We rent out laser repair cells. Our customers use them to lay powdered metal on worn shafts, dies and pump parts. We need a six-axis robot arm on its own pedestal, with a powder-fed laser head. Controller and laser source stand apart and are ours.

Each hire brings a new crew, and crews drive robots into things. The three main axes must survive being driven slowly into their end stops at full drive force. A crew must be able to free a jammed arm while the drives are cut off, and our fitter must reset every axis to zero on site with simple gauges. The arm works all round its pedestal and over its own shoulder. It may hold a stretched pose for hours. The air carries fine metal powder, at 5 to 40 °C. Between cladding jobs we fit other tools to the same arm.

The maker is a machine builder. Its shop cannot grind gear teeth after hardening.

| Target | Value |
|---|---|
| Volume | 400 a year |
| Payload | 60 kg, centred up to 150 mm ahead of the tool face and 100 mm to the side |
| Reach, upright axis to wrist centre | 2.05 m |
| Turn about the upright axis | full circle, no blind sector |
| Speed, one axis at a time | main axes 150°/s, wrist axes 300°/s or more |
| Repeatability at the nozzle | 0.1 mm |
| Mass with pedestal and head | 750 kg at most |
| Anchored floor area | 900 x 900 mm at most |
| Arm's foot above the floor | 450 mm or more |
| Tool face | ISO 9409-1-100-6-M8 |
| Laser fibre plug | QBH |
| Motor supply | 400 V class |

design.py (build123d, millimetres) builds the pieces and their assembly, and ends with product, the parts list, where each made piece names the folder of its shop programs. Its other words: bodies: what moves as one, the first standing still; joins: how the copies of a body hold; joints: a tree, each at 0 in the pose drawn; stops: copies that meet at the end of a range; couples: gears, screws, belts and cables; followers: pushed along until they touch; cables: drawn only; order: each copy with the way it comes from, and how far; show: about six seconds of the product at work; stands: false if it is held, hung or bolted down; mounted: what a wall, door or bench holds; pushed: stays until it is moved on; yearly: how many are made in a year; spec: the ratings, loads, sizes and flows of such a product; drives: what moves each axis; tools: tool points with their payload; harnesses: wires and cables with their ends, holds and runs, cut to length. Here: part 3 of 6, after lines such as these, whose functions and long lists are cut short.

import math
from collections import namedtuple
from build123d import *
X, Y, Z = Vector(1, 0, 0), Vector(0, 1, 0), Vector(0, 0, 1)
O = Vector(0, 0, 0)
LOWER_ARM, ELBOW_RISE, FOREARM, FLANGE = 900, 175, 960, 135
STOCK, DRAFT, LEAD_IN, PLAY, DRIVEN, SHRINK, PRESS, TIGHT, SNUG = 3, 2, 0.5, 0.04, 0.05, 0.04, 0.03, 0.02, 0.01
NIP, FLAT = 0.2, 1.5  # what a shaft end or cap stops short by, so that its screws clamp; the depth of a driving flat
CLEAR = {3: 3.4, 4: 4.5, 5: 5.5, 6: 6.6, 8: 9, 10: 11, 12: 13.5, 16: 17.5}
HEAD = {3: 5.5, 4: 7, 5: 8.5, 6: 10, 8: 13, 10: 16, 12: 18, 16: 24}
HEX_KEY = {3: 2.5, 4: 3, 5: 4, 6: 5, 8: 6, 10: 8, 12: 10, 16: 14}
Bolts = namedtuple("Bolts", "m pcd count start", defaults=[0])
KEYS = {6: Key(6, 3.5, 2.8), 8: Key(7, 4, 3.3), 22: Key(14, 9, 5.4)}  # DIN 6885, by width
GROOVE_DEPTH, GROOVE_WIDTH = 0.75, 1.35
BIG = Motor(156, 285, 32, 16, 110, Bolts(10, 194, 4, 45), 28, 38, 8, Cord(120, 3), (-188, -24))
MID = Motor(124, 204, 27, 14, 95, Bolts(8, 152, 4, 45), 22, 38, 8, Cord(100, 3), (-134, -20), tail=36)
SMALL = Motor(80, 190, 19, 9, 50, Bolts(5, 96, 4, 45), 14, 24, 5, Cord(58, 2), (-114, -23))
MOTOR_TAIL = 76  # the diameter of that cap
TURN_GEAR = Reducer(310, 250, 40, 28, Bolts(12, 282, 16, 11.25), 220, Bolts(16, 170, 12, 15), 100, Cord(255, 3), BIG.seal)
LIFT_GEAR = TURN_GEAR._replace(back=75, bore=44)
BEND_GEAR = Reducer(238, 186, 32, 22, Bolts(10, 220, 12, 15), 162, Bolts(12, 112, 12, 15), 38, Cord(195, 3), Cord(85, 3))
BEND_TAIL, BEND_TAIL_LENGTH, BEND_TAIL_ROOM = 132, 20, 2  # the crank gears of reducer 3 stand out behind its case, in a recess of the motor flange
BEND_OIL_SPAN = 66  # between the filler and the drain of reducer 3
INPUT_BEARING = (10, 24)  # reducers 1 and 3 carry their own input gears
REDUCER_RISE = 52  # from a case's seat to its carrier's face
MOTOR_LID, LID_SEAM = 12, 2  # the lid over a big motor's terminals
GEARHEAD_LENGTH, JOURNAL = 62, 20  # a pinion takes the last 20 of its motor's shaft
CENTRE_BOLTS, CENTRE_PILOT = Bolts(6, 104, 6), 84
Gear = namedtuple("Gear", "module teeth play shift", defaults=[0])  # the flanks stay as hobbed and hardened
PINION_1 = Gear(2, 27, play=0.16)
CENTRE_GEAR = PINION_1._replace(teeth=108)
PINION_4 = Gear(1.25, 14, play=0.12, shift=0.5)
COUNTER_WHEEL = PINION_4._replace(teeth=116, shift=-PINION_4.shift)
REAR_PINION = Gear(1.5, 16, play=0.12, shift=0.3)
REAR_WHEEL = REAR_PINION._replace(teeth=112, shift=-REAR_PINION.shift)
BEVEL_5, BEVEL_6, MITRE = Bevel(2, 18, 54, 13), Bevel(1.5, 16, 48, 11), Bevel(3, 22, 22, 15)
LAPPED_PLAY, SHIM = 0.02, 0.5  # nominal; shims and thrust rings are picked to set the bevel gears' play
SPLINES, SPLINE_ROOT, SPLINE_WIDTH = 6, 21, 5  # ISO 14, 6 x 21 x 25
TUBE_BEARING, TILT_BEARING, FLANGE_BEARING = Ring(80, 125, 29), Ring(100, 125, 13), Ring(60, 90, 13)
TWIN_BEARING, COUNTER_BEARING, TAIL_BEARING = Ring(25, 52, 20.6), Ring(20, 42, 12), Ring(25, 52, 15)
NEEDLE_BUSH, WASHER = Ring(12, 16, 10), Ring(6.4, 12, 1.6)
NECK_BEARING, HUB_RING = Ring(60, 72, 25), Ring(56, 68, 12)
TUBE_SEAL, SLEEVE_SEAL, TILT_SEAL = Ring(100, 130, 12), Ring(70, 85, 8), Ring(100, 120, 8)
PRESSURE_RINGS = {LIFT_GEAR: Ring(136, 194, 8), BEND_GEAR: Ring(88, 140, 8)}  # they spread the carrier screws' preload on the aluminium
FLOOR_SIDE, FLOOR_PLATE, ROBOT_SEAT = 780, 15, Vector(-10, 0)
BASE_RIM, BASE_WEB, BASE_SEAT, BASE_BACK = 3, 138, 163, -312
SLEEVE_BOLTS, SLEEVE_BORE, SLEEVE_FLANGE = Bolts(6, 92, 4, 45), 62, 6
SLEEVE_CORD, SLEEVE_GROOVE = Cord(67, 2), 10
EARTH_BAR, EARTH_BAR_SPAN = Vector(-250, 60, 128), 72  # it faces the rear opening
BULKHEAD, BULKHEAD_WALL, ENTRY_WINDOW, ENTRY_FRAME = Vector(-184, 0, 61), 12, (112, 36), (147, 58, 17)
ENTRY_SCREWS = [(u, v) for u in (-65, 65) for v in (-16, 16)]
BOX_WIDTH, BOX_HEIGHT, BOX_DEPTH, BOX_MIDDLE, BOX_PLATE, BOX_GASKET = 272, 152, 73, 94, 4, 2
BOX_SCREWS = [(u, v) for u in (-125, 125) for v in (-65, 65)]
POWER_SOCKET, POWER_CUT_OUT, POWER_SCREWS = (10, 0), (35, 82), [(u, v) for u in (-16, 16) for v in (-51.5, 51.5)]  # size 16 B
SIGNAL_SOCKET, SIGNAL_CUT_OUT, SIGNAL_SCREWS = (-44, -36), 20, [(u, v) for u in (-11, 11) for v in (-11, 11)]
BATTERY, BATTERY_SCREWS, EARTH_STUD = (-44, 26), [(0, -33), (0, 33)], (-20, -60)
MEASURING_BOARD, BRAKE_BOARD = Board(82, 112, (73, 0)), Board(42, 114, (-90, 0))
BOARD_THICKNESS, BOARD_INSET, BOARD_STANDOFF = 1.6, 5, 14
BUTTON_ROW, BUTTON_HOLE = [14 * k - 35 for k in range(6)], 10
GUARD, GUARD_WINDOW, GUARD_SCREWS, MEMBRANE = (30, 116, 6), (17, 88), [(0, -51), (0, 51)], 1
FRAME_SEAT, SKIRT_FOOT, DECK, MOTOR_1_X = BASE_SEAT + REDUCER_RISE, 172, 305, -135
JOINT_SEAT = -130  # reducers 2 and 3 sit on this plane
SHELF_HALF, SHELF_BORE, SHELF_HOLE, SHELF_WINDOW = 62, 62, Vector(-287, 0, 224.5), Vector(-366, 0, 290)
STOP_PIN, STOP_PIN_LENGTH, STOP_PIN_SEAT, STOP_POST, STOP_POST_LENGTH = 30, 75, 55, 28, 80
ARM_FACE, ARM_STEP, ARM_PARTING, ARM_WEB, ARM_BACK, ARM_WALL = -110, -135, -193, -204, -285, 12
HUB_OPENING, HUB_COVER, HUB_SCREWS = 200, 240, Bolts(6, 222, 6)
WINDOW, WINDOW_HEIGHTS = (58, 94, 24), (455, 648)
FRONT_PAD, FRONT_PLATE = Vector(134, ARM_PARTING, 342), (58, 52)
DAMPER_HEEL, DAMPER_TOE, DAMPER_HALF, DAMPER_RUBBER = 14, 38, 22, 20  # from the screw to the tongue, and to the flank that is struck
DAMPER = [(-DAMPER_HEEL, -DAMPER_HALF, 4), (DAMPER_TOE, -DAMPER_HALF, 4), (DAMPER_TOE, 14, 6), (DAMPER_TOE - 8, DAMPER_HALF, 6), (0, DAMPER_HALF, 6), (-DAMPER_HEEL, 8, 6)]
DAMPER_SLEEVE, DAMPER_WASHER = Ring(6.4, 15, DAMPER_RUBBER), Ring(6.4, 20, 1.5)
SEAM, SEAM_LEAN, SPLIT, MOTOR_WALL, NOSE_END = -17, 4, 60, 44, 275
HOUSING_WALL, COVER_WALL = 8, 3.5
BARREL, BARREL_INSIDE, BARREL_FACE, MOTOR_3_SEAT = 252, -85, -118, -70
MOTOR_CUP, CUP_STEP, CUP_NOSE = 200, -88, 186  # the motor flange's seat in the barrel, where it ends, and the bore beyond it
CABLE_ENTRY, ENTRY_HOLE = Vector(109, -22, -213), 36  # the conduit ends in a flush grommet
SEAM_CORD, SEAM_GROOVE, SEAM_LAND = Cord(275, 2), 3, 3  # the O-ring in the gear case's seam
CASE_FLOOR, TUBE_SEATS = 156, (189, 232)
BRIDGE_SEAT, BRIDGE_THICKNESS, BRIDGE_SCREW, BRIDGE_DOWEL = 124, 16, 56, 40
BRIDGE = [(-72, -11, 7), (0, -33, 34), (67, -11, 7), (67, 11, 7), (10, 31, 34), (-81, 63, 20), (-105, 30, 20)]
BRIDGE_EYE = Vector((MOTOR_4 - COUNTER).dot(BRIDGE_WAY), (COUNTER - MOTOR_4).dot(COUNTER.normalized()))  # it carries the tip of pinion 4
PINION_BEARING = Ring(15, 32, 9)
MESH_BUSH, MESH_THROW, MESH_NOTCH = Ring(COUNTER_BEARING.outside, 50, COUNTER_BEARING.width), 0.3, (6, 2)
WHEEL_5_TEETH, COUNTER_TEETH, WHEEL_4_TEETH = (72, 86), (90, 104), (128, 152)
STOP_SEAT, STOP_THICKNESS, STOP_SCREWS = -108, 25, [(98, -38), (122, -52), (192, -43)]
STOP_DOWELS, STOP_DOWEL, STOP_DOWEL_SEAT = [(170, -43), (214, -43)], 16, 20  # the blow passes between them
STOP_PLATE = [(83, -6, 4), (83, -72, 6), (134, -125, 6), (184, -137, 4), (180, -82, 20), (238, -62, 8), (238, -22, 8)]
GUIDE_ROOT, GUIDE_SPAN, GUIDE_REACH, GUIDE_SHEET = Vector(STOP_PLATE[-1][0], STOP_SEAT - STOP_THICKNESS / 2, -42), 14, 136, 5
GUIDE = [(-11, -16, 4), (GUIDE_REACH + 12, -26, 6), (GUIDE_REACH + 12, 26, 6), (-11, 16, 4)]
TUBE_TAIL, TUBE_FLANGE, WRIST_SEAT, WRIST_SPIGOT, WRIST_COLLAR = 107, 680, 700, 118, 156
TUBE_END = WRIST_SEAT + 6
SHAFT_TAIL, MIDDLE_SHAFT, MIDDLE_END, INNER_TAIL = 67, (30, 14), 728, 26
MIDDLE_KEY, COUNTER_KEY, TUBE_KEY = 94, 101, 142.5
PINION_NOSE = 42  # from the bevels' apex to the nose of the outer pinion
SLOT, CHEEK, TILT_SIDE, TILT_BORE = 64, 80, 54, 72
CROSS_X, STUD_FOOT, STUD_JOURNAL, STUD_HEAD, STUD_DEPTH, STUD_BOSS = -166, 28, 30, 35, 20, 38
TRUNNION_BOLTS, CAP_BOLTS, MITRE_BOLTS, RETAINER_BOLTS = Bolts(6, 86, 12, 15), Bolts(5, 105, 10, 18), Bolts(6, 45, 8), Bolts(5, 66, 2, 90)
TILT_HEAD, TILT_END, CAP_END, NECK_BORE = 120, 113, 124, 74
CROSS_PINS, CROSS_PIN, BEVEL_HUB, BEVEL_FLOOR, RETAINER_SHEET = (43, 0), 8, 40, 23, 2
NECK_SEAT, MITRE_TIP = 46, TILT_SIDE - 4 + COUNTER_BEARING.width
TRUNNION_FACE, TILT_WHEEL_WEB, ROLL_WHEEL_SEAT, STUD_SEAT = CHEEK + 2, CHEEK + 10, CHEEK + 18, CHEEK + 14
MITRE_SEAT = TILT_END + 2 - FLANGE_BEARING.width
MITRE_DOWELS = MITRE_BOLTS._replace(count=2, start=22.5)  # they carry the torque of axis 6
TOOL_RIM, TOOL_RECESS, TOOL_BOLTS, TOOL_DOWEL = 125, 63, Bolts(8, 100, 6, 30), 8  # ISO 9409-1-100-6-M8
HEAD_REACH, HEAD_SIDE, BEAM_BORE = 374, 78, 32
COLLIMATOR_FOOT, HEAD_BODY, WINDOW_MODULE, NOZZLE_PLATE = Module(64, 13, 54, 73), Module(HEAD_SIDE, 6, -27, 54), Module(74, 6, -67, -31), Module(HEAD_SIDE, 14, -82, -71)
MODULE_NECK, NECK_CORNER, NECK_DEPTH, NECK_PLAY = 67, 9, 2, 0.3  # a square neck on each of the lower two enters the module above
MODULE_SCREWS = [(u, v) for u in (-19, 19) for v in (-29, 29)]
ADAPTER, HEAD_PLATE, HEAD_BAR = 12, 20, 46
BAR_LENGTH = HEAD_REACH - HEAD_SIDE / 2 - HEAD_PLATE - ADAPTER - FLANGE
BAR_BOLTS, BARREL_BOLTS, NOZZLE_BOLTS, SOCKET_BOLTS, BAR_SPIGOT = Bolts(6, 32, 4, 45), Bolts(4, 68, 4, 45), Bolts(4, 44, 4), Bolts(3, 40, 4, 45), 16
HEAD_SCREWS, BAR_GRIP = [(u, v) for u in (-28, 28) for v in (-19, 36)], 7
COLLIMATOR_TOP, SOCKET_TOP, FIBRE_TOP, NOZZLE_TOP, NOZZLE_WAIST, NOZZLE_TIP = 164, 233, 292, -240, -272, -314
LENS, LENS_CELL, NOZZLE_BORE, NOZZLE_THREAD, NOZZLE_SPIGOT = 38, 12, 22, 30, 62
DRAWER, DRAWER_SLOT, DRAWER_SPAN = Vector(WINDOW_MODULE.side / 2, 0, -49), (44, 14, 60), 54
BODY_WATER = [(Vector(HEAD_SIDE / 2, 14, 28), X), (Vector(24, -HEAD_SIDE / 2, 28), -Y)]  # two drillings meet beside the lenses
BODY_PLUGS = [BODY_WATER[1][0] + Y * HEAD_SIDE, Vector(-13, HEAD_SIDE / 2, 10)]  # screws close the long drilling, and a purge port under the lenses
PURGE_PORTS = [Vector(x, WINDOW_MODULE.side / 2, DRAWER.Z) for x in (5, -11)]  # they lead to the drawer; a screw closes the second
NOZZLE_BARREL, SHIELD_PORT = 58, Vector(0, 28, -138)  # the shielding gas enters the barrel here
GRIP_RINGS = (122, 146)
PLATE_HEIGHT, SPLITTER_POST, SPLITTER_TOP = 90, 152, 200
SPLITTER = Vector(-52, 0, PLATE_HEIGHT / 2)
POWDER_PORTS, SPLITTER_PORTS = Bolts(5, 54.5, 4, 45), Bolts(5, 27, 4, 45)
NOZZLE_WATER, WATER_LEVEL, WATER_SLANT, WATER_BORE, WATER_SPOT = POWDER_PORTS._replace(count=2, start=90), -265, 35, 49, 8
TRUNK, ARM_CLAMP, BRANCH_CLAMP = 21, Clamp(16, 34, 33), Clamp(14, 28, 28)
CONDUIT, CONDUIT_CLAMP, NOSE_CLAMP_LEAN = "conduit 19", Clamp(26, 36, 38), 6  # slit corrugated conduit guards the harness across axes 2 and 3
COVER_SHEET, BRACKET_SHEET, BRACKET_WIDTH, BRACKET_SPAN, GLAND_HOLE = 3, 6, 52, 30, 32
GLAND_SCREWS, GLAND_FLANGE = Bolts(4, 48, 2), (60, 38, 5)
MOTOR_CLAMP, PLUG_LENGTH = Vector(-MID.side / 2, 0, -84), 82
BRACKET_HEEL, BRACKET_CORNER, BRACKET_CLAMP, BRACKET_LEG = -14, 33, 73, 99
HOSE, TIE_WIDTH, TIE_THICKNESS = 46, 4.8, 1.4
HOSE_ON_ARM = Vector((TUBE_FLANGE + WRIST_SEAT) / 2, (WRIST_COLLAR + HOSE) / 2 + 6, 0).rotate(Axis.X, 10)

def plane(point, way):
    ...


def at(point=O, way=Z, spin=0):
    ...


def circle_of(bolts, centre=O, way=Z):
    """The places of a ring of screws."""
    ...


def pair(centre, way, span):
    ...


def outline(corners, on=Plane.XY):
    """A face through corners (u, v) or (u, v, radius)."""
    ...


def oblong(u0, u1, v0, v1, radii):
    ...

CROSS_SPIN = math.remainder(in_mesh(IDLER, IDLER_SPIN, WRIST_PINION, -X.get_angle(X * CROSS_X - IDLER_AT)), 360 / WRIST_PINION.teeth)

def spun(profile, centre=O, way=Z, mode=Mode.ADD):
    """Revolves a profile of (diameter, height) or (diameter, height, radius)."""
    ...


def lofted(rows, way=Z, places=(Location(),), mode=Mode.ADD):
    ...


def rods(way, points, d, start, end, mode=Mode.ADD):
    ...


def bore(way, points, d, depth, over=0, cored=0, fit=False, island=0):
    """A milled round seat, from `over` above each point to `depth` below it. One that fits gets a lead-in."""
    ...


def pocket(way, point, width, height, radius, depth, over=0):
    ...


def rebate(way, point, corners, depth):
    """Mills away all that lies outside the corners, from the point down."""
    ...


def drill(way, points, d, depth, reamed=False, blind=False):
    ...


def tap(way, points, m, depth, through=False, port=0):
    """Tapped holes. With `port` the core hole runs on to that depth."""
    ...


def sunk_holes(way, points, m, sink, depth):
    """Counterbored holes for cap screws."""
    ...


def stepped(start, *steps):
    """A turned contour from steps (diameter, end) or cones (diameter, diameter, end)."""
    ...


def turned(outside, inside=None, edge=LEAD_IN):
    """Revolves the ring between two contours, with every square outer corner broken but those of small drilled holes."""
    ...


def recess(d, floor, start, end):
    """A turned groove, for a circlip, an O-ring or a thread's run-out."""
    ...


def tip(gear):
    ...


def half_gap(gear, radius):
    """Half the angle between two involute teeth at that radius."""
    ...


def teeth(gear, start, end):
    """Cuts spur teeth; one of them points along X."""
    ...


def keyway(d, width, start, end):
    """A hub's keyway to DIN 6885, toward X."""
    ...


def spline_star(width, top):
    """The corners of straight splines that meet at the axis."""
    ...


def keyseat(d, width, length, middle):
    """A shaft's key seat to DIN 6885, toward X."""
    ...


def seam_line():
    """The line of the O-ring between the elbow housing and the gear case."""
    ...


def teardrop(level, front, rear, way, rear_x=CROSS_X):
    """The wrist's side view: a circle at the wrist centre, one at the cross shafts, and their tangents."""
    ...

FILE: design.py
def make_wheel_5():
    with BuildPart() as wheel:
        turned(stepped(WHEEL_5_TEETH[0], (tip(REAR_WHEEL), WHEEL_5_TEETH[1]), (38, TUBE_TAIL)), stepped(WHEEL_5_TEETH[0], (TAIL_BEARING.bore, TUBE_TAIL)))
        drill(Z, circle_of(Bolts(0, 96, 6), Z * WHEEL_5_TEETH[1]), 24, WHEEL_5_TEETH[1] - WHEEL_5_TEETH[0])
        keyway(TAIL_BEARING.bore, 6, WHEEL_5_TEETH[0], TUBE_TAIL)
        teeth(REAR_WHEEL, *WHEEL_5_TEETH)
    return wheel.part

def make_counter_wheel():
    """Warmed to 150 C, it slides over its key and shrinks on."""
    end = BRIDGE_SEAT - COUNTER_BEARING.width
    with BuildPart() as wheel:
        turned(stepped(COUNTER_TEETH[0], (tip(COUNTER_WHEEL), COUNTER_TEETH[1]), (32, end)), stepped(COUNTER_TEETH[0], (COUNTER_BEARING.bore - PRESS, end)))
        drill(Z, circle_of(Bolts(0, 86, 6), Z * COUNTER_TEETH[1]), 24, COUNTER_TEETH[1] - COUNTER_TEETH[0])
        keyway(COUNTER_BEARING.bore, 6, COUNTER_TEETH[0], end)
        teeth(COUNTER_WHEEL, *COUNTER_TEETH)
    return wheel.part


def make_mesh_bush():
    top, (width, depth) = Z * MESH_BUSH.width, MESH_NOTCH
    with BuildPart() as bush:
        turned(stepped(0, (MESH_BUSH.outside - PRESS, top.Z)), stepped(0, (MESH_BUSH.bore - 3, top.Z)))
        bore(Z, [top - X * MESH_THROW], MESH_BUSH.bore, top.Z + 0.5, cored=MESH_BUSH.bore - 4, fit=True)
        pocket(Z, top, width, MESH_BUSH.outside + 10, 2.5, depth)
    return bush.part


def make_countershaft():
    """Its rear bearing slides on, and the counter wheel clamps it against the pinion."""
    with BuildPart() as shaft:
        turned(stepped(COUNTER_TEETH[0], (COUNTER_BEARING.bore - SNUG, BRIDGE_SEAT), (tip(REAR_PINION), CASE_FLOOR), (COUNTER_BEARING.bore, CASE_FLOOR + COUNTER_BEARING.width)))
        keyseat(COUNTER_BEARING.bore, 6, 18, COUNTER_KEY)
        teeth(REAR_PINION, BRIDGE_SEAT, CASE_FLOOR)
    return shaft.part


def motor_pinion(gear, hub, wheel_teeth, *journal):
    """Its axial screw draws it tight on a wrist motor's shaft, so the motor's bearings take no force."""
    end, top = MOTOR_WALL + SMALL.reach, wheel_teeth[1] + 1
    outside = stepped(end - JOURNAL, (hub, wheel_teeth[0] - 1), (tip(gear), top), *journal)
    with BuildPart() as pinion:
        turned(outside, stepped(end - JOURNAL, (SMALL.shaft - TIGHT, end), (CLEAR[5], top - 6), (9, outside[-1][1])))
        if gear == PINION_4:  # room for the hob
            recess(hub, 15, end + 3, wheel_teeth[0] - 1)
        teeth(gear, wheel_teeth[0] - 1, top)
    return pinion.part


def make_pinion_4():
    return motor_pinion(PINION_4, 20, COUNTER_TEETH, (PINION_BEARING.bore, BRIDGE_SEAT - BRIDGE_THICKNESS + PINION_BEARING.width))


def make_pinion_5():
    return motor_pinion(REAR_PINION, 21, WHEEL_5_TEETH)


def make_bearing_bridge():
    top = Z * BRIDGE_THICKNESS
    with BuildPart() as bridge:
        extrude(outline(BRIDGE), BRIDGE_THICKNESS, Z)
        bore(-Z, [O], 35, BRIDGE_THICKNESS + 1)
        bore(-Z, [X * MESH_THROW], MESH_BUSH.outside, MESH_BUSH.width, cored=34, fit=True)
        bore(Z, [top + BRIDGE_EYE], 27, BRIDGE_THICKNESS + 1)
        bore(Z, [top + BRIDGE_EYE], PINION_BEARING.outside, PINION_BEARING.width, cored=26, fit=True)
        drill(-Z, pair(O, X, 2 * BRIDGE_DOWEL), 6, BRIDGE_THICKNESS, reamed=True)
        sunk_holes(Z, pair(top, X, 2 * BRIDGE_SCREW), 8, 8, BRIDGE_THICKNESS)
    return bridge.part


def make_middle_shaft():
    journal, groove = TAIL_BEARING.bore, WHEEL_5_TEETH[0]
    with BuildPart() as shaft:
        turned(stepped(SHAFT_TAIL, (journal, TUBE_TAIL + TAIL_BEARING.width), (MIDDLE_SHAFT[0], TUBE_END - TWIN_BEARING.width), (journal, MIDDLE_END)),
               stepped(SHAFT_TAIL, (NEEDLE_BUSH.outside - PRESS, SHAFT_TAIL + NEEDLE_BUSH.width), (MIDDLE_SHAFT[1], MIDDLE_END - NEEDLE_BUSH.width), (NEEDLE_BUSH.outside - PRESS, MIDDLE_END)))
        recess(journal, 23.9, groove - 1.3, groove)  # DIN 471
        keyseat(journal, 6, 18, MIDDLE_KEY)
        pocket(X, (journal / 2 - FLAT, 0, TUBE_END + 17), 28, 32, 3.5, 0, over=FLAT)
    return shaft.part


def make_inner_shaft():
    """Ground shafting; a flat at each end carries the torque."""
    apex = FOREARM + CROSS_X
    with BuildPart() as shaft:
        turned(stepped(INNER_TAIL, (NEEDLE_BUSH.bore, apex - PINION_NOSE + 1), (10, apex - 27)))
        pocket(X, (5, 0, INNER_TAIL + 12), 24, 40, 3.5, 0, over=1)
        pocket(X, (5 - FLAT, 0, apex - PINION_NOSE + 14), 24, 24, 3.5, 0, over=FLAT)
    return shaft.part


# ---------------------------------------------------------------- small pieces of axes 1 to 3

def make_centre_gear():
    web = JOURNAL / 2
    with BuildPart() as gear:
        turned(stepped(0, (tip(CENTRE_GEAR), JOURNAL)), stepped(0, (CENTRE_PILOT, web), (186, JOURNAL)))
        drill(Z, circle_of(CENTRE_BOLTS, Z * web), CLEAR[CENTRE_BOLTS.m], web)
        teeth(CENTRE_GEAR, 0, JOURNAL)
    return gear.part


def make_pinion_1():
    width = JOURNAL + NIP
    with BuildPart() as pinion:
        turned(stepped(0, (tip(PINION_1), width)), stepped(0, (BIG.shaft, width)))
        keyway(BIG.shaft, 8, 0, width)
        teeth(PINION_1, 0, width)
    return pinion.part


def make_cable_sleeve():
    half = GROOVE_WIDTH * SLEEVE_CORD.thickness / 2
    with BuildPart() as sleeve:
        turned(stepped(-SLEEVE_FLANGE, (108, 0), (SLEEVE_SEAL.bore - 0.1, DECK - BASE_WEB)), stepped(-SLEEVE_FLANGE, (SLEEVE_BORE, DECK - BASE_WEB)), edge=1.2)
        recess(SLEEVE_SEAL.bore, SLEEVE_CORD.bore, SLEEVE_GROOVE - half, SLEEVE_GROOVE + half)
        drill(-Z, circle_of(SLEEVE_BOLTS, Z * -SLEEVE_FLANGE), CLEAR[SLEEVE_BOLTS.m], SLEEVE_FLANGE)
    return sleeve.part


def make_motor_flange():
    """Carries motor 3; the bolts of reducer 3 pass through its rim. Z is the way of the motor's shaft."""
    rim, top = MOTOR_3_SEAT - BARREL_FACE, MOTOR_3_SEAT - JOINT_SEAT
    step, back = MOTOR_3_SEAT - CUP_STEP + 1, top - BEND_GEAR.back
    with BuildPart() as flange:
        turned(stepped(0, (CUP_NOSE - 2, step), (MOTOR_CUP - 0.1, rim), (BEND_GEAR.rim + 4, top)),
               stepped(0, (MID.pilot, back - BEND_TAIL_LENGTH - BEND_TAIL_ROOM), (BEND_TAIL + 2 * BEND_TAIL_ROOM, back - BEND_TAIL_ROOM), (BEND_GEAR.spigot, top)))
        drill(Z, circle_of(BEND_GEAR.case_bolts, Z * top), CLEAR[10], top - rim)
        tap(-Z, circle_of(MID.bolts), MID.bolts.m, 18)
    return flange.part


def threaded_post(d, length, flats):
    with BuildPart() as post:
        turned(stepped(-15, (12, 0), (d, length)), edge=1.2)
        recess(12, 9.4, -3, 0)
        for way in (X, -X):  # spanner flats
            pocket(way, way * flats / 2 + Z * (length - 30), 30, 12, 3.5, 0, over=(d - flats) / 2)
    return post.part


def make_stop_pin():
    """Its full diameter sits in the frame and takes the blow; the thread only keeps it in."""
    return threaded_post(STOP_PIN, STOP_PIN_SEAT + STOP_PIN_LENGTH, 27)


def make_stop_post():
    """The rear damper of axis 2 lands on its end."""
    return threaded_post(STOP_POST, STOP_POST_LENGTH, 24)


def pressure_ring(reducer):
    size = PRESSURE_RINGS[reducer]
    with BuildPart() as ring:
        with BuildSketch():
            Circle(size.outside / 2)
            Circle(size.bore / 2, mode=Mode.SUBTRACT)
            with Locations(*circle_of(reducer.carrier_bolts)):
                Circle(CLEAR[reducer.carrier_bolts.m] / 2, mode=Mode.SUBTRACT)
        extrude(amount=size.width)
    return ring.part


def make_pressure_ring_2():
    return pressure_ring(LIFT_GEAR)


def make_pressure_ring_3():
    return pressure_ring(BEND_GEAR)


def make_stop_plate():
    with BuildPart() as plate:
        extrude(outline(STOP_PLATE), STOP_THICKNESS, Z)
        sunk_holes(Z, [(x, y, STOP_THICKNESS) for x, y in STOP_SCREWS], 10, 11, STOP_THICKNESS)
        drill(Z, [(x, y, STOP_THICKNESS) for x, y in STOP_DOWELS], STOP_DOWEL, STOP_THICKNESS, reamed=True)
        tap(X, pair((GUIDE_ROOT.X, GUIDE_ROOT.Z, STOP_THICKNESS / 2), Y, GUIDE_SPAN), 6, 14)
    return plate.part


def make_conduit_arm():
    with BuildPart() as arm:
        extrude(outline(GUIDE), GUIDE_SHEET, Z)
        rods(Z, pair(O, Y, GUIDE_SPAN), CLEAR[6], 0, GUIDE_SHEET, Mode.SUBTRACT)
        tap(Z, pair((GUIDE_REACH, 0, GUIDE_SHEET), Y, CONDUIT_CLAMP.span), 6, GUIDE_SHEET, through=True)
    return arm.part


def pierced_pad(corners, thickness, hole):
    with BuildPart() as pad:
        extrude(outline(corners), thickness, Z)
        Hole(hole / 2)
    return pad.part


def make_damper():
    """Polyurethane of 65 Shore D."""
    with BuildPart() as damper:
        extrude(outline(DAMPER), DAMPER_RUBBER, Z)
        drill(Z, [Z * DAMPER_RUBBER], DAMPER_SLEEVE.outside, DAMPER_RUBBER)
    return damper.part


def make_front_plate():
    return pierced_pad(oblong(-FRONT_PLATE[0] / 2, FRONT_PLATE[0] / 2, -FRONT_PLATE[1] / 2, FRONT_PLATE[1] / 2, 6), COVER_SHEET, CLEAR[6])


def window_sides(grow):
    return -WINDOW[0] / 2 - grow, WINDOW[0] / 2 + grow, -WINDOW[1] / 2 - grow, WINDOW[1] / 2 + grow, WINDOW[2] + grow


def make_window_plug():
    with BuildPart() as plug:
        extrude(outline(oblong(*window_sides(3))), 2, Z)
        lofted([(z, *window_sides(grow)) for z, grow in ((-ARM_WALL - 6, -0.5), (-ARM_WALL - 1.5, 0.8), (-ARM_WALL - 1, 0), (0, 0.3))])  # the bead springs out behind the wall
        lofted([(-ARM_WALL - 6, *window_sides(-1.8)), (-0.5, *window_sides(-2.2))], mode=Mode.SUBTRACT)
    return plug.part


def make_hub_cover():
    """Two such halves close each hub round the laid harness."""
    with BuildPart() as cover:
        with BuildSketch():
            Circle(HUB_COVER / 2)
            Circle(GLAND_HOLE / 2 + 0.25, mode=Mode.SUBTRACT)
            with Locations(*circle_of(HUB_SCREWS)):
                Circle(CLEAR[HUB_SCREWS.m] / 2, mode=Mode.SUBTRACT)
            split(bisect_by=Plane.YZ.offset(0.1))
        extrude(amount=COVER_SHEET)
        tap(Z, circle_of(GLAND_SCREWS, Z * COVER_SHEET)[:1], GLAND_SCREWS.m, COVER_SHEET, through=True)
    return cover.part


def make_cable_bracket():
    t, inner = BRACKET_SHEET, BRACKET_CORNER - BRACKET_SHEET
    with BuildPart() as bracket:
        angle = [(BRACKET_HEEL, 0), (BRACKET_CORNER, 0, 2 * t), (BRACKET_CORNER, BRACKET_LEG), (inner, BRACKET_LEG), (inner, t, t), (BRACKET_HEEL, t)]
        extrude(outline(angle, plane(O, X)), BRACKET_WIDTH / 2, both=True)
        rods(Z, pair(O, X, BRACKET_SPAN), CLEAR[6], 0, t, Mode.SUBTRACT)
        for turn in (0, 90 + NOSE_CLAMP_LEAN):  # for the clamp on the frame, and for the one under the gear case
            tap(Y, circle_of(Bolts(6, CONDUIT_CLAMP.span, 2, turn), (0, BRACKET_CORNER, BRACKET_CLAMP), -Y), 6, t, through=True)
    return bracket.part


# ---------------------------------------------------------------- connector plate and boards

def about(middle, offsets):
    return [(middle[0] + u, middle[1] + v) for u, v in offsets]


def board_holes(board):
    return [(u * (board.width / 2 - BOARD_INSET), v * (board.height / 2 - BOARD_INSET)) for u in (-1, 1) for v in (-1, 1)]


def make_connector_plate():
    with BuildPart() as plate:
        with BuildSketch():
            RectangleRounded(BOX_WIDTH, BOX_HEIGHT, 8)
            with Locations(*BOX_SCREWS):
                Circle(CLEAR[6] / 2, mode=Mode.SUBTRACT)
            with Locations(POWER_SOCKET):
                RectangleRounded(*POWER_CUT_OUT, 2, mode=Mode.SUBTRACT)
            with Locations(SIGNAL_SOCKET):
                Circle(SIGNAL_CUT_OUT / 2, mode=Mode.SUBTRACT)
            with Locations(*about(BRAKE_BOARD.middle, [(0, v) for v in BUTTON_ROW])):
                Circle(BUTTON_HOLE / 2, mode=Mode.SUBTRACT)
        extrude(amount=BOX_PLATE)
        tap(-Z, about(POWER_SOCKET, POWER_SCREWS), 4, BOX_PLATE, through=True)
        tap(-Z, [EARTH_STUD, *about(BRAKE_BOARD.middle, GUARD_SCREWS)], 5, BOX_PLATE, through=True)
        tap(-Z, about(SIGNAL_SOCKET, SIGNAL_SCREWS) + about(BATTERY, BATTERY_SCREWS), 3, BOX_PLATE, through=True)
        drill(-Z, [hole for board in (MEASURING_BOARD, BRAKE_BOARD) for hole in about(board.middle, board_holes(board))], 4.2, BOX_PLATE)
    return plate.part


def guard_outline():
    with BuildSketch() as blank:
        RectangleRounded(*GUARD[:2], 6)
        with Locations(*GUARD_SCREWS):
            Circle(CLEAR[5] / 2, mode=Mode.SUBTRACT)
    return blank.sketch


def make_button_membrane():
    """Seals the brake buttons, which are pressed through it."""
    with BuildPart() as membrane:
        extrude(guard_outline(), MEMBRANE)
    return membrane.part


def make_button_guard():
    """Clamps the membrane, and keeps all but a finger tip off the buttons."""
    with BuildPart() as guard:
        with BuildSketch():
            add(guard_outline())
            RectangleRounded(*GUARD_WINDOW, 6, mode=Mode.SUBTRACT)
        extrude(amount=GUARD[2])
    return guard.part


def bare_board(board):
    with BuildPart() as laminate:
        with BuildSketch():
            Rectangle(board.width, board.height)
            with Locations(*board_holes(board)):
                Circle(1.6, mode=Mode.SUBTRACT)
        extrude(amount=BOARD_THICKNESS)
    return laminate.part


def make_measuring_board():
    return bare_board(MEASURING_BOARD)


def make_brake_board():
    return bare_board(BRAKE_BOARD)


# ---------------------------------------------------------------- laser head

def make_head_adapter():
    with BuildPart() as adapter:
        turned(stepped(-5, (TOOL_RECESS - PLAY, 0), (TILT_HEAD, ADAPTER)), stepped(-5, (BAR_SPIGOT, ADAPTER)))
        sunk_holes(-Z, circle_of(BAR_BOLTS, Z * -5), BAR_BOLTS.m, 9, ADAPTER + 5)
        drill(-Z, circle_of(TOOL_BOLTS), CLEAR[TOOL_BOLTS.m], ADAPTER)
        drill(-Z, [X * TOOL_BOLTS.pcd / 2], TOOL_DOWEL, ADAPTER, reamed=True)
    return adapter.part


def make_head_bar():
    with BuildPart() as bar:
        turned(stepped(-4, (BAR_SPIGOT - PLAY, 0), (HEAD_BAR, BAR_LENGTH), (BAR_SPIGOT - PLAY, BAR_LENGTH + 4)))
        tap(-Z, circle_of(BAR_BOLTS), BAR_BOLTS.m, 16)
        tap(Z, circle_of(BAR_BOLTS, Z * BAR_LENGTH), BAR_BOLTS.m, 16)
    return bar.part


def make_head_plate():
    top = Z * HEAD_PLATE
    with BuildPart() as plate:
        extrude(outline(head_plate_outline()), HEAD_PLATE, Z)
        drill(Z, [top], BAR_SPIGOT, HEAD_PLATE, reamed=True)
        sunk_holes(Z, circle_of(BAR_BOLTS, top), BAR_BOLTS.m, HEAD_PLATE - BAR_GRIP, HEAD_PLATE)
        drill(Z, [(u, v, HEAD_PLATE) for u, v in HEAD_SCREWS], CLEAR[6], HEAD_PLATE)
        tap(Y, [(0, PLATE_HEIGHT / 2, HEAD_PLATE + HEAD_SIDE / 2 + SPLITTER.X)], 8, 15)
    return plate.part


def head_plate_outline():
    return oblong(-HEAD_SIDE / 2, HEAD_SIDE / 2, -PLATE_HEIGHT / 2, PLATE_HEIGHT / 2, 6)


def square(side, corner):
    return oblong(-side / 2, side / 2, -side / 2, side / 2, corner)


def neck_top(above):
    return above.bottom + NECK_DEPTH


def module_block(module, above=None):
    """With the neck that enters the module above it."""
    top = neck_top(above) if above else module.top
    extrude(outline(square(*module[:2]), Plane.XY.offset(module.bottom)), top - module.bottom, Z)
    if above:
        rebate(Z, Z * top, square(MODULE_NECK, NECK_CORNER), top - module.top)


def neck_seat(module):
    pocket(-Z, Z * module.bottom, MODULE_NECK + NECK_PLAY, MODULE_NECK + NECK_PLAY, NECK_CORNER, NECK_DEPTH)


def make_head_body():
    """Holds both lenses, and carries the other modules."""
    top, seat = Z * HEAD_BODY.top, Z * neck_top(HEAD_BODY)
    (outlet, _), (inlet, _) = BODY_WATER
    with BuildPart() as body:
        module_block(HEAD_BODY)
        neck_seat(HEAD_BODY)
        for way, end in ((Z, top), (-Z, seat)):
            bore(way, [end], BEAM_BORE, (top - seat).Z / 2 + 1)
        bore(Z, [top], LENS, 2 * LENS_CELL + 4, cored=BEAM_BORE - 1, fit=True)
        tap(Z, circle_of(BARREL_BOLTS, top), BARREL_BOLTS.m, 12)
        tap(-Z, [seat + point for point in MODULE_SCREWS], 4, 10)
        tap(-X, [(-HEAD_SIDE / 2, u, v) for u, v in HEAD_SCREWS], 6, 12)
        tap(X, [outlet], 5, 6, port=outlet.X - inlet.X)
        tap(-Y, [inlet], 5, 6, port=HEAD_SIDE / 2 + 1)
        tap(Y, BODY_PLUGS, 5, 12, port=HEAD_SIDE / 2)
    return body.part


def make_window_module():
    top, seat = neck_top(HEAD_BODY), neck_top(WINDOW_MODULE)
    with BuildPart() as module:
        module_block(WINDOW_MODULE, HEAD_BODY)
        neck_seat(WINDOW_MODULE)
        bore(Z, [Z * top], BEAM_BORE, top - seat + 1)
        drill(Z, [(u, v, top) for u, v in MODULE_SCREWS], CLEAR[4], top - seat)
        pocket(X, DRAWER, *DRAWER_SLOT[:2], 6.5, DRAWER_SLOT[2])
        tap(X, pair(DRAWER, Y, DRAWER_SPAN), 4, 10)
        tap(Y, PURGE_PORTS, 5, 11, port=(WINDOW_MODULE.side - DRAWER_SLOT[0]) / 2 + 1)
    return module.part


def make_nozzle_plate():
    """The nozzle is centred on the beam within the play of the two necks, before the long screws are drawn tight."""
    top, bottom = Z * neck_top(WINDOW_MODULE), Z * NOZZLE_PLATE.bottom
    with BuildPart() as plate:
        module_block(NOZZLE_PLATE, WINDOW_MODULE)
        bore(Z, [top], BEAM_BORE, (top - bottom).Z + 1, fit=True)
        sunk_holes(Z, circle_of(NOZZLE_BOLTS, top), NOZZLE_BOLTS.m, 6, (top - bottom).Z)
        sunk_holes(-Z, [bottom + point for point in MODULE_SCREWS], 4, 5, (top - bottom).Z)
    return plate.part


def make_collimator_barrel():
    side, corner, foot, shoulder = COLLIMATOR_FOOT
    with BuildPart() as barrel:
        turned(stepped(foot - 4, (LENS - PLAY, foot), (82, shoulder), (56, 84), (50, 104), (47, COLLIMATOR_TOP)), stepped(foot - 4, (30, COLLIMATOR_TOP)))
        for level in GRIP_RINGS:
            recess(47, 44, level - 1.5, level + 1.5)
        rebate(-Z, Z * foot, square(side, corner), shoulder - foot + 1)
        drill(-Z, circle_of(BARREL_BOLTS, Z * foot), CLEAR[BARREL_BOLTS.m], shoulder - foot)
        tap(Z, circle_of(SOCKET_BOLTS, Z * COLLIMATOR_TOP), SOCKET_BOLTS.m, 8)
    return barrel.part


def make_nozzle_barrel():
    top = NOZZLE_PLATE.bottom
    with BuildPart() as barrel:
        turned(stepped(NOZZLE_TOP - 12, (NOZZLE_THREAD, NOZZLE_TOP), (44, -205), (44, 50, -199), (50, -160), (NOZZLE_BARREL, top), (BEAM_BORE - PLAY, top + 4)),
               stepped(NOZZLE_TOP - 12, (NOZZLE_BORE, top + 4)))
        recess(NOZZLE_THREAD, NOZZLE_THREAD - 2.3, NOZZLE_TOP - 3, NOZZLE_TOP)
        tap(Z, circle_of(NOZZLE_BOLTS, Z * top), NOZZLE_BOLTS.m, 11)
        bore(Y, [SHIELD_PORT], 12, 0, over=2)
        tap(Y, [SHIELD_PORT], 5, 6, port=SHIELD_PORT.Y - NOZZLE_BORE / 2 + 1)
    return barrel.part


def water_bores():
    """The mouths of two drillings that meet behind the beam and join the nozzle's water ports, and the ways they face."""
    for port in circle_of(NOZZLE_WATER, Z * WATER_LEVEL):
        side = math.copysign(1, port.Y)
        way = (Y * -side).rotate(Axis.Z, -side * WATER_SLANT)
        yield port + way * WATER_BORE, way


def make_nozzle():
    """The beam passes the inner cone; four ports feed the ring gap round it with powder."""
    with BuildPart() as nozzle:
        turned(stepped(NOZZLE_TIP + 1, (12, 48, NOZZLE_WAIST - 6), (NOZZLE_SPIGOT, NOZZLE_WAIST), (66, NOZZLE_TOP)),
               stepped(NOZZLE_TIP + 1, (8, NOZZLE_WAIST - 16), (16, NOZZLE_TOP - 18), (NOZZLE_THREAD - 1.5, NOZZLE_TOP - 15), (NOZZLE_THREAD, NOZZLE_TOP)))
        recess(NOZZLE_SPIGOT, NOZZLE_SPIGOT - 1.4, NOZZLE_WAIST - 1.5, NOZZLE_WAIST)
        tap(Z, circle_of(POWDER_PORTS, Z * NOZZLE_TOP), 5, 6, port=NOZZLE_TOP - NOZZLE_WAIST + 7)
        tap(Z, circle_of(NOZZLE_WATER, Z * NOZZLE_TOP), 5, 6, port=NOZZLE_TOP - WATER_LEVEL + 2)
        for mouth, way in water_bores():
            bore(way, [mouth], WATER_SPOT, 0, over=6)
            tap(way, [mouth], 5, 7, port=WATER_BORE)
    return nozzle.part


def make_nozzle_cone():
    with BuildPart() as cone:
        turned(stepped(NOZZLE_TIP, (26, 66, NOZZLE_WAIST - 10), (66, NOZZLE_WAIST)),
               stepped(NOZZLE_TIP, (15, NOZZLE_TIP + 1), (15, NOZZLE_SPIGOT - 1, NOZZLE_WAIST - 8), (NOZZLE_SPIGOT - 1, NOZZLE_WAIST - 6.5), (NOZZLE_SPIGOT, NOZZLE_WAIST)))
    return cone.part


# ---------------------------------------------------------------- bought: fasteners

def sleeve(bore_d, outside, start, end, mode=Mode.ADD):
    spun([(bore_d, start), (outside, start), (outside, end), (bore_d, end)], mode=mode)


def hexagon(across_flats, start, end, mode=Mode.ADD):
    with BuildSketch(Plane.XY.offset(start)) as flats:
        RegularPolygon(across_flats / 2, 6, major_radius=False)
    extrude(flats.sketch, end - start, mode=mode)


def make_cap_screw(m, length):
    with BuildPart() as screw:
        spun([(0, -length), (m - 1, -length), (m, 0.5 - length), (m, 0), (HEAD[m], 0), (HEAD[m], 0.9 * m), (HEAD[m] - 0.2 * m, m), (0, m)])
        hexagon(HEX_KEY[m], 0.45 * m, m, Mode.SUBTRACT)
    return screw.part


def make_button_screw(m, length):
    (head, socket), height = {5: (9.5, 3), 6: (10.5, 4), 8: (14, 5), 10: (17.5, 6)}[m], 0.55 * m
    with BuildPart() as screw:
        spun([(0, -length), (m - 1, -length), (m, 0.5 - length), (m, 0), (head, 0), (head, 0.15 * height), (0.9 * head, 0.4 * height), (0.5 * head, height), (0, height)])
        hexagon(socket, 0.3 * height, height, Mode.SUBTRACT)
    return screw.part


def make_set_screw(m, length):
    with BuildPart() as screw:
        turned(stepped(-length, (m, 0)))
        hexagon(m / 2, -0.4 * m, 0, Mode.SUBTRACT)
    return screw.part


def make_ring(bore_d, outside, width):
    """Washers, shims, sleeves, standoffs, coiled pins and needle bushes."""
    with BuildPart() as ring:
        sleeve(bore_d, outside, 0, width)
    return ring.part


def make_dowel(d, length):
    with BuildPart() as dowel:
        turned(stepped(0, (d, length)))
    return dowel.part


def make_diamond_pin(d, length):
    """Its shank is pressed in (p6), and its upper half bears along Y alone."""
    with BuildPart() as pin:
        turned(stepped(0, (d + TIGHT, length / 2), (d - TIGHT, length)))
        with BuildSketch(Plane.XY.offset(length / 2)):
            Circle(d)
            Polygon((0.4 * d, 0), (0, 0.65 * d), (-0.4 * d, 0), (0, -0.65 * d), mode=Mode.SUBTRACT)
        extrude(amount=length / 2, mode=Mode.SUBTRACT)
    return pin.part


def make_key(width, length):
    with BuildPart() as key:
        with BuildSketch():
            if length > 2 * width:
                SlotOverall(length, width, rotation=90)
            else:  # form B, so that the whole length bears
                Rectangle(width, length)
        extrude(amount=KEYS[width].height)
    return key.part


def make_circlip():
    with BuildPart() as clip:
        sleeve(23.9, 31, 0, 1.2)
        with Locations((14, 0)):
            Box(10, 3, 4, mode=Mode.SUBTRACT)
    return clip.part


def make_lock_nut():
    with BuildPart() as nut:
        spun([(80, 0), (105, 0), (105, 12), (95, 15), (80, 15)])
        with PolarLocations(52.5, 4):
            Box(7, 8, 40, mode=Mode.SUBTRACT)
    return nut.part


def make_earth_nut():
    with BuildPart() as nut:
        hexagon(8, 0, 4.7)
        Hole(2.5)
    return nut.part


def make_eye_bolt():
    with BuildPart() as bolt:
        spun([(0, -20.5), (10, -20.5), (12, -19.5), (12, 0), (30, 0), (30, 4.5), (7, 10), (0, 10)])
        with Locations(at(Z * 26, Y)):
            Torus(21, 6)
    return bolt.part


def make_anchor():  # only what stands above the floor
    with BuildPart() as anchor:
        spun([(0, -FLOOR_PLATE), (12, -FLOOR_PLATE), (12, 0), (26, 0), (26, 2.5), (0, 2.5)])
        hexagon(18, 2.5, 11)
    return anchor.part


def make_oil_plug():
    with BuildPart() as plug:
        spun([(0, -8), (12, -8), (12, 0), (19, 0), (19, 3), (17, 4), (0, 4)])
        hexagon(6, -2, 4, Mode.SUBTRACT)
    return plug.part


def make_hole_plug():
    with BuildPart() as plug:
        spun([(0, 0), (SHELF_BORE - 6, 0), (SHELF_BORE - 6, -14), *stepped(-14, *[(SHELF_BORE - 1, SHELF_BORE + 1.2, z) for z in (-9, -4)], (SHELF_BORE, 0)), (SHELF_BORE + 9, 0), (SHELF_BORE + 8, 5, 2), (0, 6)])
    return plug.part


# ---------------------------------------------------------------- bought: bearings and seals

def make_bearing_ring(size, outer, rows=1):
    """The inner ring carries the rows of balls or rollers, which lie in the outer ring's grooves."""
    depth, gap = size.outside - size.bore, PLAY * outer
    land = size.outside - 0.32 * depth if outer else size.bore + 0.32 * depth
    crest, half = size.outside - 0.2 * depth + gap, min(0.15 * depth, 0.3 * size.width / rows) + gap
    race = []
    for k in range(rows):
        middle = size.width * (k + 0.5) / rows
        race += [(land, middle - half), (crest, middle - half), (crest, middle + half), (land, middle + half)]
    seat = size.outside if outer else size.bore
    with BuildPart() as ring:
        spun([(seat, 0), (land, 0), *race, (land, size.width), (seat, size.width)])
    return ring.part


def make_taper_cup():
    with BuildPart() as cup:
        spun([(108, 0), (TUBE_BEARING.outside, 0), (TUBE_BEARING.outside, 22), (120, 22)])
    return cup.part


def make_taper_cone():
    with BuildPart() as cone:
        spun([(TUBE_BEARING.bore, 0), (108 - PLAY, 0), (120 - PLAY, 22), (104, 25), (102, TUBE_BEARING.width), (TUBE_BEARING.bore, TUBE_BEARING.width)])
    return cone.part


def make_o_ring(bore_d, thickness):
    with BuildPart() as ring:
        Torus((bore_d + thickness) / 2, thickness / 2)
    return ring.part


def make_seam_ring():
    path = outline(seam_line()).outer_wire()
    with BuildPart() as ring:
        with BuildSketch(Plane(path @ 0, z_dir=path % 0)):
            Circle(SEAM_CORD.thickness / 2)
        sweep(path=path)
    return ring.part


def face_groove(cord, level=0, way=1):
    """An O-ring's groove in a face that looks along Z (1) or against it (-1)."""
    middle, width = sum(cord), GROOVE_WIDTH * cord.thickness
    sleeve(middle - width, middle + width, *sorted((level, level - way * GROOVE_DEPTH * cord.thickness)), Mode.SUBTRACT)

def make_shaft_seal(size):
    d, outside, w = size
    with BuildPart() as seal:
        spun([(d + 2, 0), (outside, 0), (outside, w), (outside - 3, w), (outside - 3, 0.25 * w), (d + 5, 0.25 * w), (d + 5, 0.9 * w), (d + 2, 0.9 * w), (d, 0.7 * w), (d + 2, 0.25 * w)])
    return seal.part


# ---------------------------------------------------------------- bought: servo motors and reducers; shafts point along Z

def motor_shell(side, corner, start, end):
    with BuildSketch(Plane.XY.offset(start)) as shell:
        Rectangle(side, side)
        chamfer(shell.vertices(), corner)
        fillet(shell.vertices(), corner / 4)
    extrude(shell.sketch, end - start)


def motor_flange(motor):
    motor_shell(motor.side, 0.03 * motor.side, -motor.flange, 0)
    sleeve(0, motor.pilot - PLAY, 0, 3)
    face_groove(motor.seal)


def motor_sockets(motor):
    """The mouths of the power and the resolver socket, and the way they face."""
    if motor == SMALL:
        return [Vector(0, y, -motor.length - 8) for y in (-14, 14)], -Z
    return [Vector(-motor.side / 2 - 8, y, 28 + motor.tail - motor.length) for y in (-18, 18)], -X


def motor_inside(motor, part):
    """Bore, outside, start and end of the stator, the brake and the resolver."""
    if part == "stator":
        return [round(0.46 * motor.side), round(0.84 * motor.side), *motor.stack]
    shares = {"brake": (0.2, 0.84, -0.8, -0.68), "resolver": (0.2, 0.45, -0.94, -0.86)}[part]
    return [round(share * size) for share, size in zip(shares, (motor.side, motor.side, motor.length, motor.length))]


def make_motor_case(motor):
    mouths, way = motor_sockets(motor)
    back = motor.tail - motor.length
    cap, lid = round(0.8 * back), back + MOTOR_LID
    with BuildPart() as case:
        motor_flange(motor)
        rods(Z, circle_of(motor.bolts), CLEAR[motor.bolts.m], 0, -motor.flange, Mode.SUBTRACT)
        motor_shell(motor.side - 4, motor.corner - 3, lid, -motor.flange)
        for start, end in [(back, lid), (lid + LID_SEAM, cap)] if motor == BIG else [(back, cap)]:
            motor_shell(motor.side, motor.corner, start, end)
        with Locations((0, 0, cap / 2 - 4)):
            Box(motor.side, 0.42 * motor.side, -0.7 * cap)
        rods(way, mouths, 22, 0, -8)
        if motor == BIG:
            rods(X, [(motor.side / 2, y, cap / 2 - 4 + z) for y in (-26, 26) for z in (-70, 70)], 7, 0, 2)
        if motor == MID:
            sleeve(0, MOTOR_TAIL, -motor.length, back)
            rods(-X, pair(MOTOR_CLAMP, Z, ARM_CLAMP.span), 6, 0, -9, Mode.SUBTRACT)
        sleeve(0, motor.shaft + 6 + PLAY, -0.7 * motor.length, 3, Mode.SUBTRACT)
        sleeve(0, 0.3 * motor.side, -0.96 * motor.length, -0.69 * motor.length, Mode.SUBTRACT)
        for part in ("stator", "brake", "resolver"):
            sleeve(0, *motor_inside(motor, part)[1:], Mode.SUBTRACT)
    return case.part


def make_motor_part(motor, part):
    with BuildPart() as ring:
        sleeve(*motor_inside(motor, part))
    return ring.part


def shaft_key(shaft, start, end, play=0, mode=Mode.ADD):
    with Locations((shaft / 2, 0, (start + end) / 2)):
        Box(6 + 10 * play, 8 + play, end - start, mode=mode)


def make_motor_rotor(motor):
    gap, _, start, end = motor_inside(motor, "stator")
    tail, collar = motor_inside(motor, "brake")[0] - 1, motor.shaft + 6
    with BuildPart() as rotor:
        turned(stepped(-0.94 * motor.length, (tail, -0.67 * motor.length), (collar, start + 0.05), (gap - 1.5, end - 0.05), (collar, motor.reach - JOURNAL), (motor.shaft, motor.reach)))
        sleeve(0, motor.tip, motor.reach - 20, motor.reach, Mode.SUBTRACT)
        if motor != SMALL:
            shaft_key(motor.shaft, motor.reach - JOURNAL + 1, motor.reach - 1)
    return rotor.part


def carrier_race(reducer, gap):
    """The carrier's outside, with its two main bearings."""
    d, top = reducer.carrier + gap, REDUCER_RISE
    return stepped(-reducer.back, (d, 6 - reducer.back), (d + 12, 20 - reducer.back + gap), (d, top - 28 - gap), (d + 12, top - 14), (d, top - 7))


def make_reducer_case(reducer):
    with BuildPart() as case:
        spun(stepped(-reducer.back, (reducer.spigot - PLAY, 0), (reducer.rim, reducer.flange), (reducer.spigot, REDUCER_RISE - 7)) + carrier_race(reducer, PLAY)[::-1])
        rods(Z, circle_of(reducer.case_bolts), CLEAR[reducer.case_bolts.m], 0, reducer.flange, Mode.SUBTRACT)
        face_groove(reducer.case_seal, way=-1)
    return case.part


def make_reducer_carrier(reducer):
    """With its three crankshafts and two cycloidal discs."""
    with BuildPart() as carrier:
        spun([(reducer.bore, -reducer.back), *carrier_race(reducer, -PLAY)[:-1], (reducer.carrier - PLAY, REDUCER_RISE), (reducer.bore, REDUCER_RISE)])
        rods(Z, circle_of(reducer.carrier_bolts), reducer.carrier_bolts.m, REDUCER_RISE, REDUCER_RISE - 28, Mode.SUBTRACT)
        face_groove(reducer.carrier_seal, REDUCER_RISE)
        if reducer == BEND_GEAR:
            tail_end = -reducer.back - BEND_TAIL_LENGTH
            sleeve(reducer.bore, BEND_TAIL, tail_end, -reducer.back)
            rods(Z, pair(O, Y, BEND_OIL_SPAN), 10, tail_end, REDUCER_RISE, Mode.SUBTRACT)
        if reducer != LIFT_GEAR:
            sleeve(0, reducer.bore + 12, INPUT_BEARING[0] - PLAY, INPUT_BEARING[1] + PLAY, Mode.SUBTRACT)
    return carrier.part


def input_journal(reducer):
    return (reducer.bore - 1, INPUT_BEARING[0]), (reducer.bore + 12 - PLAY, INPUT_BEARING[1]), (reducer.bore - 1, 30)


def make_hollow_input():
    seat = FRAME_SEAT - (DECK - BIG.reach)
    with BuildPart() as gear:
        turned(stepped(seat - 5, (CENTRE_PILOT - PLAY, seat), (126, -TURN_GEAR.back - 0.1), *input_journal(TURN_GEAR)),
               stepped(seat - 5, (SLEEVE_SEAL.bore + 4, 30)))
        rods(Z, circle_of(CENTRE_BOLTS), CENTRE_BOLTS.m, seat, -TURN_GEAR.back, Mode.SUBTRACT)
    return gear.part


def make_input_gear(motor, reducer, length):
    start, seat = motor.reach - JOURNAL, motor.reach + 10
    with BuildPart() as gear:
        turned(stepped(start, (reducer.bore - 0.2, length)), stepped(start, (motor.shaft, motor.reach), (CLEAR[motor.tip], seat), (15, length)))
        shaft_key(motor.shaft, start, motor.reach, PLAY, Mode.SUBTRACT)
    return gear.part


def make_socket_input():
    """Motor 3's keyed shaft slides into it."""
    floor = JOINT_SEAT - MOTOR_3_SEAT + MID.reach
    with BuildPart() as gear:
        turned(stepped(floor - JOURNAL, *input_journal(BEND_GEAR)), stepped(floor - JOURNAL, (MID.shaft, floor + 1), (15, 30)))
        shaft_key(MID.shaft, floor - JOURNAL, floor, PLAY, Mode.SUBTRACT)
    return gear.part


def make_gearhead_case():
    with BuildPart() as case:
        motor_shell(SMALL.side, 0.03 * SMALL.side, -GEARHEAD_LENGTH, 0)
        sleeve(0, SMALL.pilot - PLAY, 0, 3)
        face_groove(SMALL.seal)
        spun([(0, -GEARHEAD_LENGTH), *stepped(-GEARHEAD_LENGTH, (SMALL.pilot, -34), (62, -22), (30, 3)), (0, 3)], mode=Mode.SUBTRACT)
        rods(Z, circle_of(SMALL.bolts), CLEAR[SMALL.bolts.m], 0, -GEARHEAD_LENGTH, Mode.SUBTRACT)
    return case.part


def make_gearhead_carrier():
    with BuildPart() as carrier:
        spun([(0, -33.95), *stepped(-33.95, (61, -22.05), (30 - PLAY, 12)), (0, 12)])
        with BuildSketch(Plane.XY.offset(INNER_TAIL - MOTOR_WALL)):
            Circle(NEEDLE_BUSH.bore / 2)
            with Locations((10, 0)):
                Rectangle(10, 20, mode=Mode.SUBTRACT)
        extrude(amount=40, mode=Mode.SUBTRACT)
    return carrier.part


def make_gearhead_sun():
    with BuildPart() as sun:
        turned(stepped(SMALL.reach - JOURNAL, (26, SMALL.reach + 3)), stepped(SMALL.reach - JOURNAL, (SMALL.shaft - TIGHT, SMALL.reach), (0, SMALL.reach + 3)))
    return sun.part


# ---------------------------------------------------------------- bought: lapped bevel gears; the apex is the origin, the body lies below it

def bevel_gear(pair_of, count, body, phase=0):
    """`body` is the profile from the heel of the teeth round the hub and the bore to their toe."""
    module, cone = pair_of.module, math.atan2(count, pair_of.pinion + pair_of.wheel - count)
    radius, virtual = module * count / 2, Gear(module, count / math.cos(cone), LAPPED_PLAY, 0.3 * ((count < pair_of.wheel) - (count > pair_of.pinion)))
    toe, lift = 1 - pair_of.face * math.sin(cone) / radius, virtual.shift * module

    def heel(height):
        return Vector(radius + height * math.cos(cone), 0, height * math.sin(cone) - radius / math.tan(cone))

    heights = [lift + share * module for share in (-1.25, -0.4, 0.3, 1.1)]
    flank = [(heel(h), math.degrees(half_gap(virtual, radius / math.cos(cone) + h)) / math.cos(cone)) for h in heights]
    gap = [p.rotate(Axis.Z, a) for p, a in flank] + [heel(lift + 1.5 * module)] + [p.rotate(Axis.Z, -a) for p, a in flank[::-1]]
    crown, root = heel(lift + module), heel(lift - 1.5 * module)
    with BuildPart() as cutter:
        loft([Face(Wire.make_polygon([p * (share * heel(0).length ** 2 / p.dot(heel(0))) for p in gap])) for share in (toe - 0.02, 1.02)], ruled=True)
    with BuildPart() as gear:
        spun([(2 * p.X, p.Z) for p in (root * toe, crown * toe, crown, root)] + body)
        with PolarLocations(0, count, (0.5 + phase) * 360 / count):
            add(cutter.part, mode=Mode.SUBTRACT)
    return gear.part


def flatted(gear, d, start, end):
    """Gives the bore a driving flat, toward X."""
    with BuildPart() as pinion:
        add(gear)
        with BuildSketch(Plane.XY.offset(start)):
            Circle(d / 2 + 0.5)
            split(bisect_by=Plane.YZ.offset(d / 2 - FLAT))
        extrude(amount=end - start)
    return pinion.part


def make_bevel_pinion_5():
    """A needle bush in its nose carries the inner shaft close behind the other pinion."""
    back, seat = TUBE_END + SHIM - FOREARM - CROSS_X, TWIN_BEARING.bore - PRESS
    bores = stepped(back, (seat, back + 23), (13, -PINION_NOSE - NEEDLE_BUSH.width), (NEEDLE_BUSH.outside - PRESS, -PINION_NOSE))
    body = [(33, -58), (33, back), *bores, (20, -PINION_NOSE)]
    return flatted(bevel_gear(BEVEL_5, BEVEL_5.pinion, body, 0.5), TWIN_BEARING.bore, back + 1.5, back + 23)


def make_bevel_pinion_6():
    body = [(18, -38), (18, 1 - PINION_NOSE), (10 - PRESS, 1 - PINION_NOSE), (10 - PRESS, -26)]
    return flatted(bevel_gear(BEVEL_6, BEVEL_6.pinion, body, 0.5), 10, 2.5 - PINION_NOSE, -27)


def pinned(gear, level):
    """The wheel is shrunk on its shaft; a solid dowel locks it as well."""
    with BuildPart() as wheel:
        add(gear)
        rods(X.rotate(Axis.Z, -CROSS_SPIN), [Z * -level], CROSS_PIN, -BEVEL_HUB / 2 - 1, BEVEL_HUB / 2 + 1, Mode.SUBTRACT)
    return wheel.part


def make_bevel_wheel_5():
    back, seat = TWIN_BEARING.width - CHEEK, TWIN_BEARING.bore + SNUG - PRESS
    body = [(98, -31), (BEVEL_HUB, -33), (BEVEL_HUB, back), (seat, back), (seat, -BEVEL_FLOOR), (77, -BEVEL_FLOOR)]
    return pinned(bevel_gear(BEVEL_5, BEVEL_5.wheel, body), CROSS_PINS[0])


def make_bevel_wheel_6():
    back, seat = 2 - BEVEL_FLOOR, TWIN_BEARING.bore + SNUG - PRESS
    return pinned(bevel_gear(BEVEL_6, BEVEL_6.wheel, [(66, back), (seat, back), (seat, 8), (BEVEL_HUB, 8), (BEVEL_HUB, -11)]), CROSS_PINS[1])


def make_mitre_shaft():
    """It spans the tilt body, with a bearing in each trunnion."""
    shoulder, end = TWIN_BEARING.width + SHIM - TRUNNION_FACE, NIP - ROLL_WHEEL_SEAT
    journal = stepped(MITRE_TIP, (COUNTER_BEARING.bore - 2, COUNTER_BEARING.bore, MITRE_TIP - 1), (COUNTER_BEARING.bore, MITRE_TIP - 14), (24, 32, -25))
    with BuildPart() as gear:
        add(bevel_gear(MITRE, MITRE.wheel, [(48, -42), (33, -42), (33, shoulder), (25, shoulder), (25, end), (8, end), (8, end + 18), (0, end + 18), (0, MITRE_TIP), *journal]))
        with BuildSketch(Plane.XY.offset(end)):
            Circle(14)
            Circle((SPLINE_ROOT - TIGHT) / 2, mode=Mode.SUBTRACT)
            add(outline(spline_star(SPLINE_WIDTH - TIGHT, 13)), mode=Mode.SUBTRACT)
        extrude(amount=ROLL_WHEEL_SEAT - TRUNNION_FACE + 1, mode=Mode.SUBTRACT)
    return gear.part


def make_mitre_hub():
    """Its hub is the race of the needle bearing behind its teeth."""
    hub = stepped(-40, (54, NECK_BEARING.bore, -44), (NECK_BEARING.bore, HUB_RING.width - MITRE_SEAT), (HUB_RING.bore - PLAY, -MITRE_SEAT), (30 - PLAY, -MITRE_SEAT - 6))
    with BuildPart() as gear:
        add(bevel_gear(MITRE, MITRE.wheel, [*hub, (22, -MITRE_SEAT - 6), (22, -25)], 0.5))
        rods(Z, circle_of(MITRE_BOLTS), MITRE_BOLTS.m, -MITRE_SEAT, 16 - MITRE_SEAT, Mode.SUBTRACT)
        rods(Z, circle_of(MITRE_DOWELS, O, -Z), MITRE_DOWELS.m, -MITRE_SEAT, 10 - MITRE_SEAT, Mode.SUBTRACT)
    return gear.part


# ---------------------------------------------------------------- bought: wiring parts

def make_clamp(clamp):
    """The harness runs along Y."""
    with BuildPart() as block:  # its two halves are drawn as one
        extrude(outline(oblong(-clamp.span / 2 - 7, clamp.span / 2 + 7, -10, 10, 4)), clamp.height, Z)
        rods(Y, [Z * clamp.height / 2], clamp.bore, -10, 10, Mode.SUBTRACT)
        rods(Z, pair(O, X, clamp.span), CLEAR[6], 0, clamp.height, Mode.SUBTRACT)
    return block.part


def make_earth_bar():
    """The wires enter along Y."""
    with BuildPart() as bar:  # without its terminal holes and screws
        extrude(outline(oblong(-EARTH_BAR_SPAN / 2 - 6, EARTH_BAR_SPAN / 2 + 6, -5, 5, 1)), 9, Z)
        rods(Z, pair(O, X, EARTH_BAR_SPAN), CLEAR[5], 0, 9, Mode.SUBTRACT)
    return bar.part


def make_arm_tie():
    """Closed round the process hose and the wrist's collar."""
    reach, bend = math.hypot(HOSE_ON_ARM.Y, HOSE_ON_ARM.Z), HOSE / 2 + 3
    with BuildPart() as tie:
        with BuildSketch():
            for grow, mode in ((TIE_THICKNESS, Mode.ADD), (0, Mode.SUBTRACT)):
                add(teardrop(0, WRIST_COLLAR / 2 + grow, bend + grow, Z, -reach), mode=mode)
            with Locations((-reach - bend - 0.5, 0)):
                Rectangle(6, 7, align=(Align.MAX, Align.CENTER))
                Rectangle(28, TIE_THICKNESS, align=(Align.MAX, Align.CENTER))
        extrude(amount=TIE_WIDTH / 2, both=True)
    return tie.part


def make_tie_mount():
    with BuildPart() as mount:
        extrude(outline(oblong(-14, 14, -14, 14, 3)), 1.5, Z)
        extrude(outline(oblong(-7, 7, -3, 3, 1)), 6, Z)
        with Locations(Z * 2.75):
            Box(7, 8, 2.5, mode=Mode.SUBTRACT)
    return mount.part


def make_gland():  # its halves and its seal are drawn as one
    length, width, thickness = GLAND_FLANGE
    with BuildPart() as gland:
        extrude(outline(oblong(-length / 2, length / 2, -width / 2, width / 2, 18)), thickness, Z)
        spun([(0, -2), (GLAND_HOLE, -2), (GLAND_HOLE, 0), (36, 0), (36, 22, 3), (0, 22)])
        sleeve(0, CONDUIT_CLAMP.bore, -2, 22, Mode.SUBTRACT)
        rods(Z, circle_of(GLAND_SCREWS), CLEAR[GLAND_SCREWS.m], 0, thickness, Mode.SUBTRACT)
    return gland.part


def make_grommet():  # without its slit
    inside, lip = CONDUIT_CLAMP.bore, -HOUSING_WALL - 0.5
    with BuildPart() as grommet:
        spun([(inside, lip - 5), *stepped(lip - 5, (ENTRY_HOLE - 2, ENTRY_HOLE + 2, lip), (ENTRY_HOLE, 0)), (ENTRY_HOLE + 8, 0), (ENTRY_HOLE + 8, 2, 1.5), (inside, 2)])
    return grommet.part


def make_entry_frame():  # its halves, its gasket and its grommet are drawn as one
    length, width, thickness = ENTRY_FRAME
    with BuildPart() as frame:
        extrude(outline(oblong(-length / 2, length / 2, -width / 2, width / 2, 4)), thickness, Z)
        rods(Z, [O], TRUNK, 0, thickness, Mode.SUBTRACT)
        rods(Z, ENTRY_SCREWS, CLEAR[5], 0, thickness, Mode.SUBTRACT)
    return frame.part


def make_power_socket():
    with BuildPart() as socket:
        extrude(outline(oblong(-21.5, 21.5, -56.5, 56.5, 4)), 4, Z)
        extrude(outline(oblong(-21.5, 21.5, -46.5, 46.5, 4)), 24, Z)
        extrude(outline(oblong(-17, 17, -40.5, 40.5, 2)), 12, -Z)
        rods(Z, POWER_SCREWS, CLEAR[4], 0, 4, Mode.SUBTRACT)
    return socket.part


def make_power_plug():  # without its locking levers
    with BuildPart() as hood:
        lofted([(24, -21.5, 21.5, -46.5, 46.5, 4), (48, -21, 21, -45, 45, 5), (66, -19, 19, -22, 22, 8)])
        hexagon(32, 66, PLUG_LENGTH)
    return hood.part
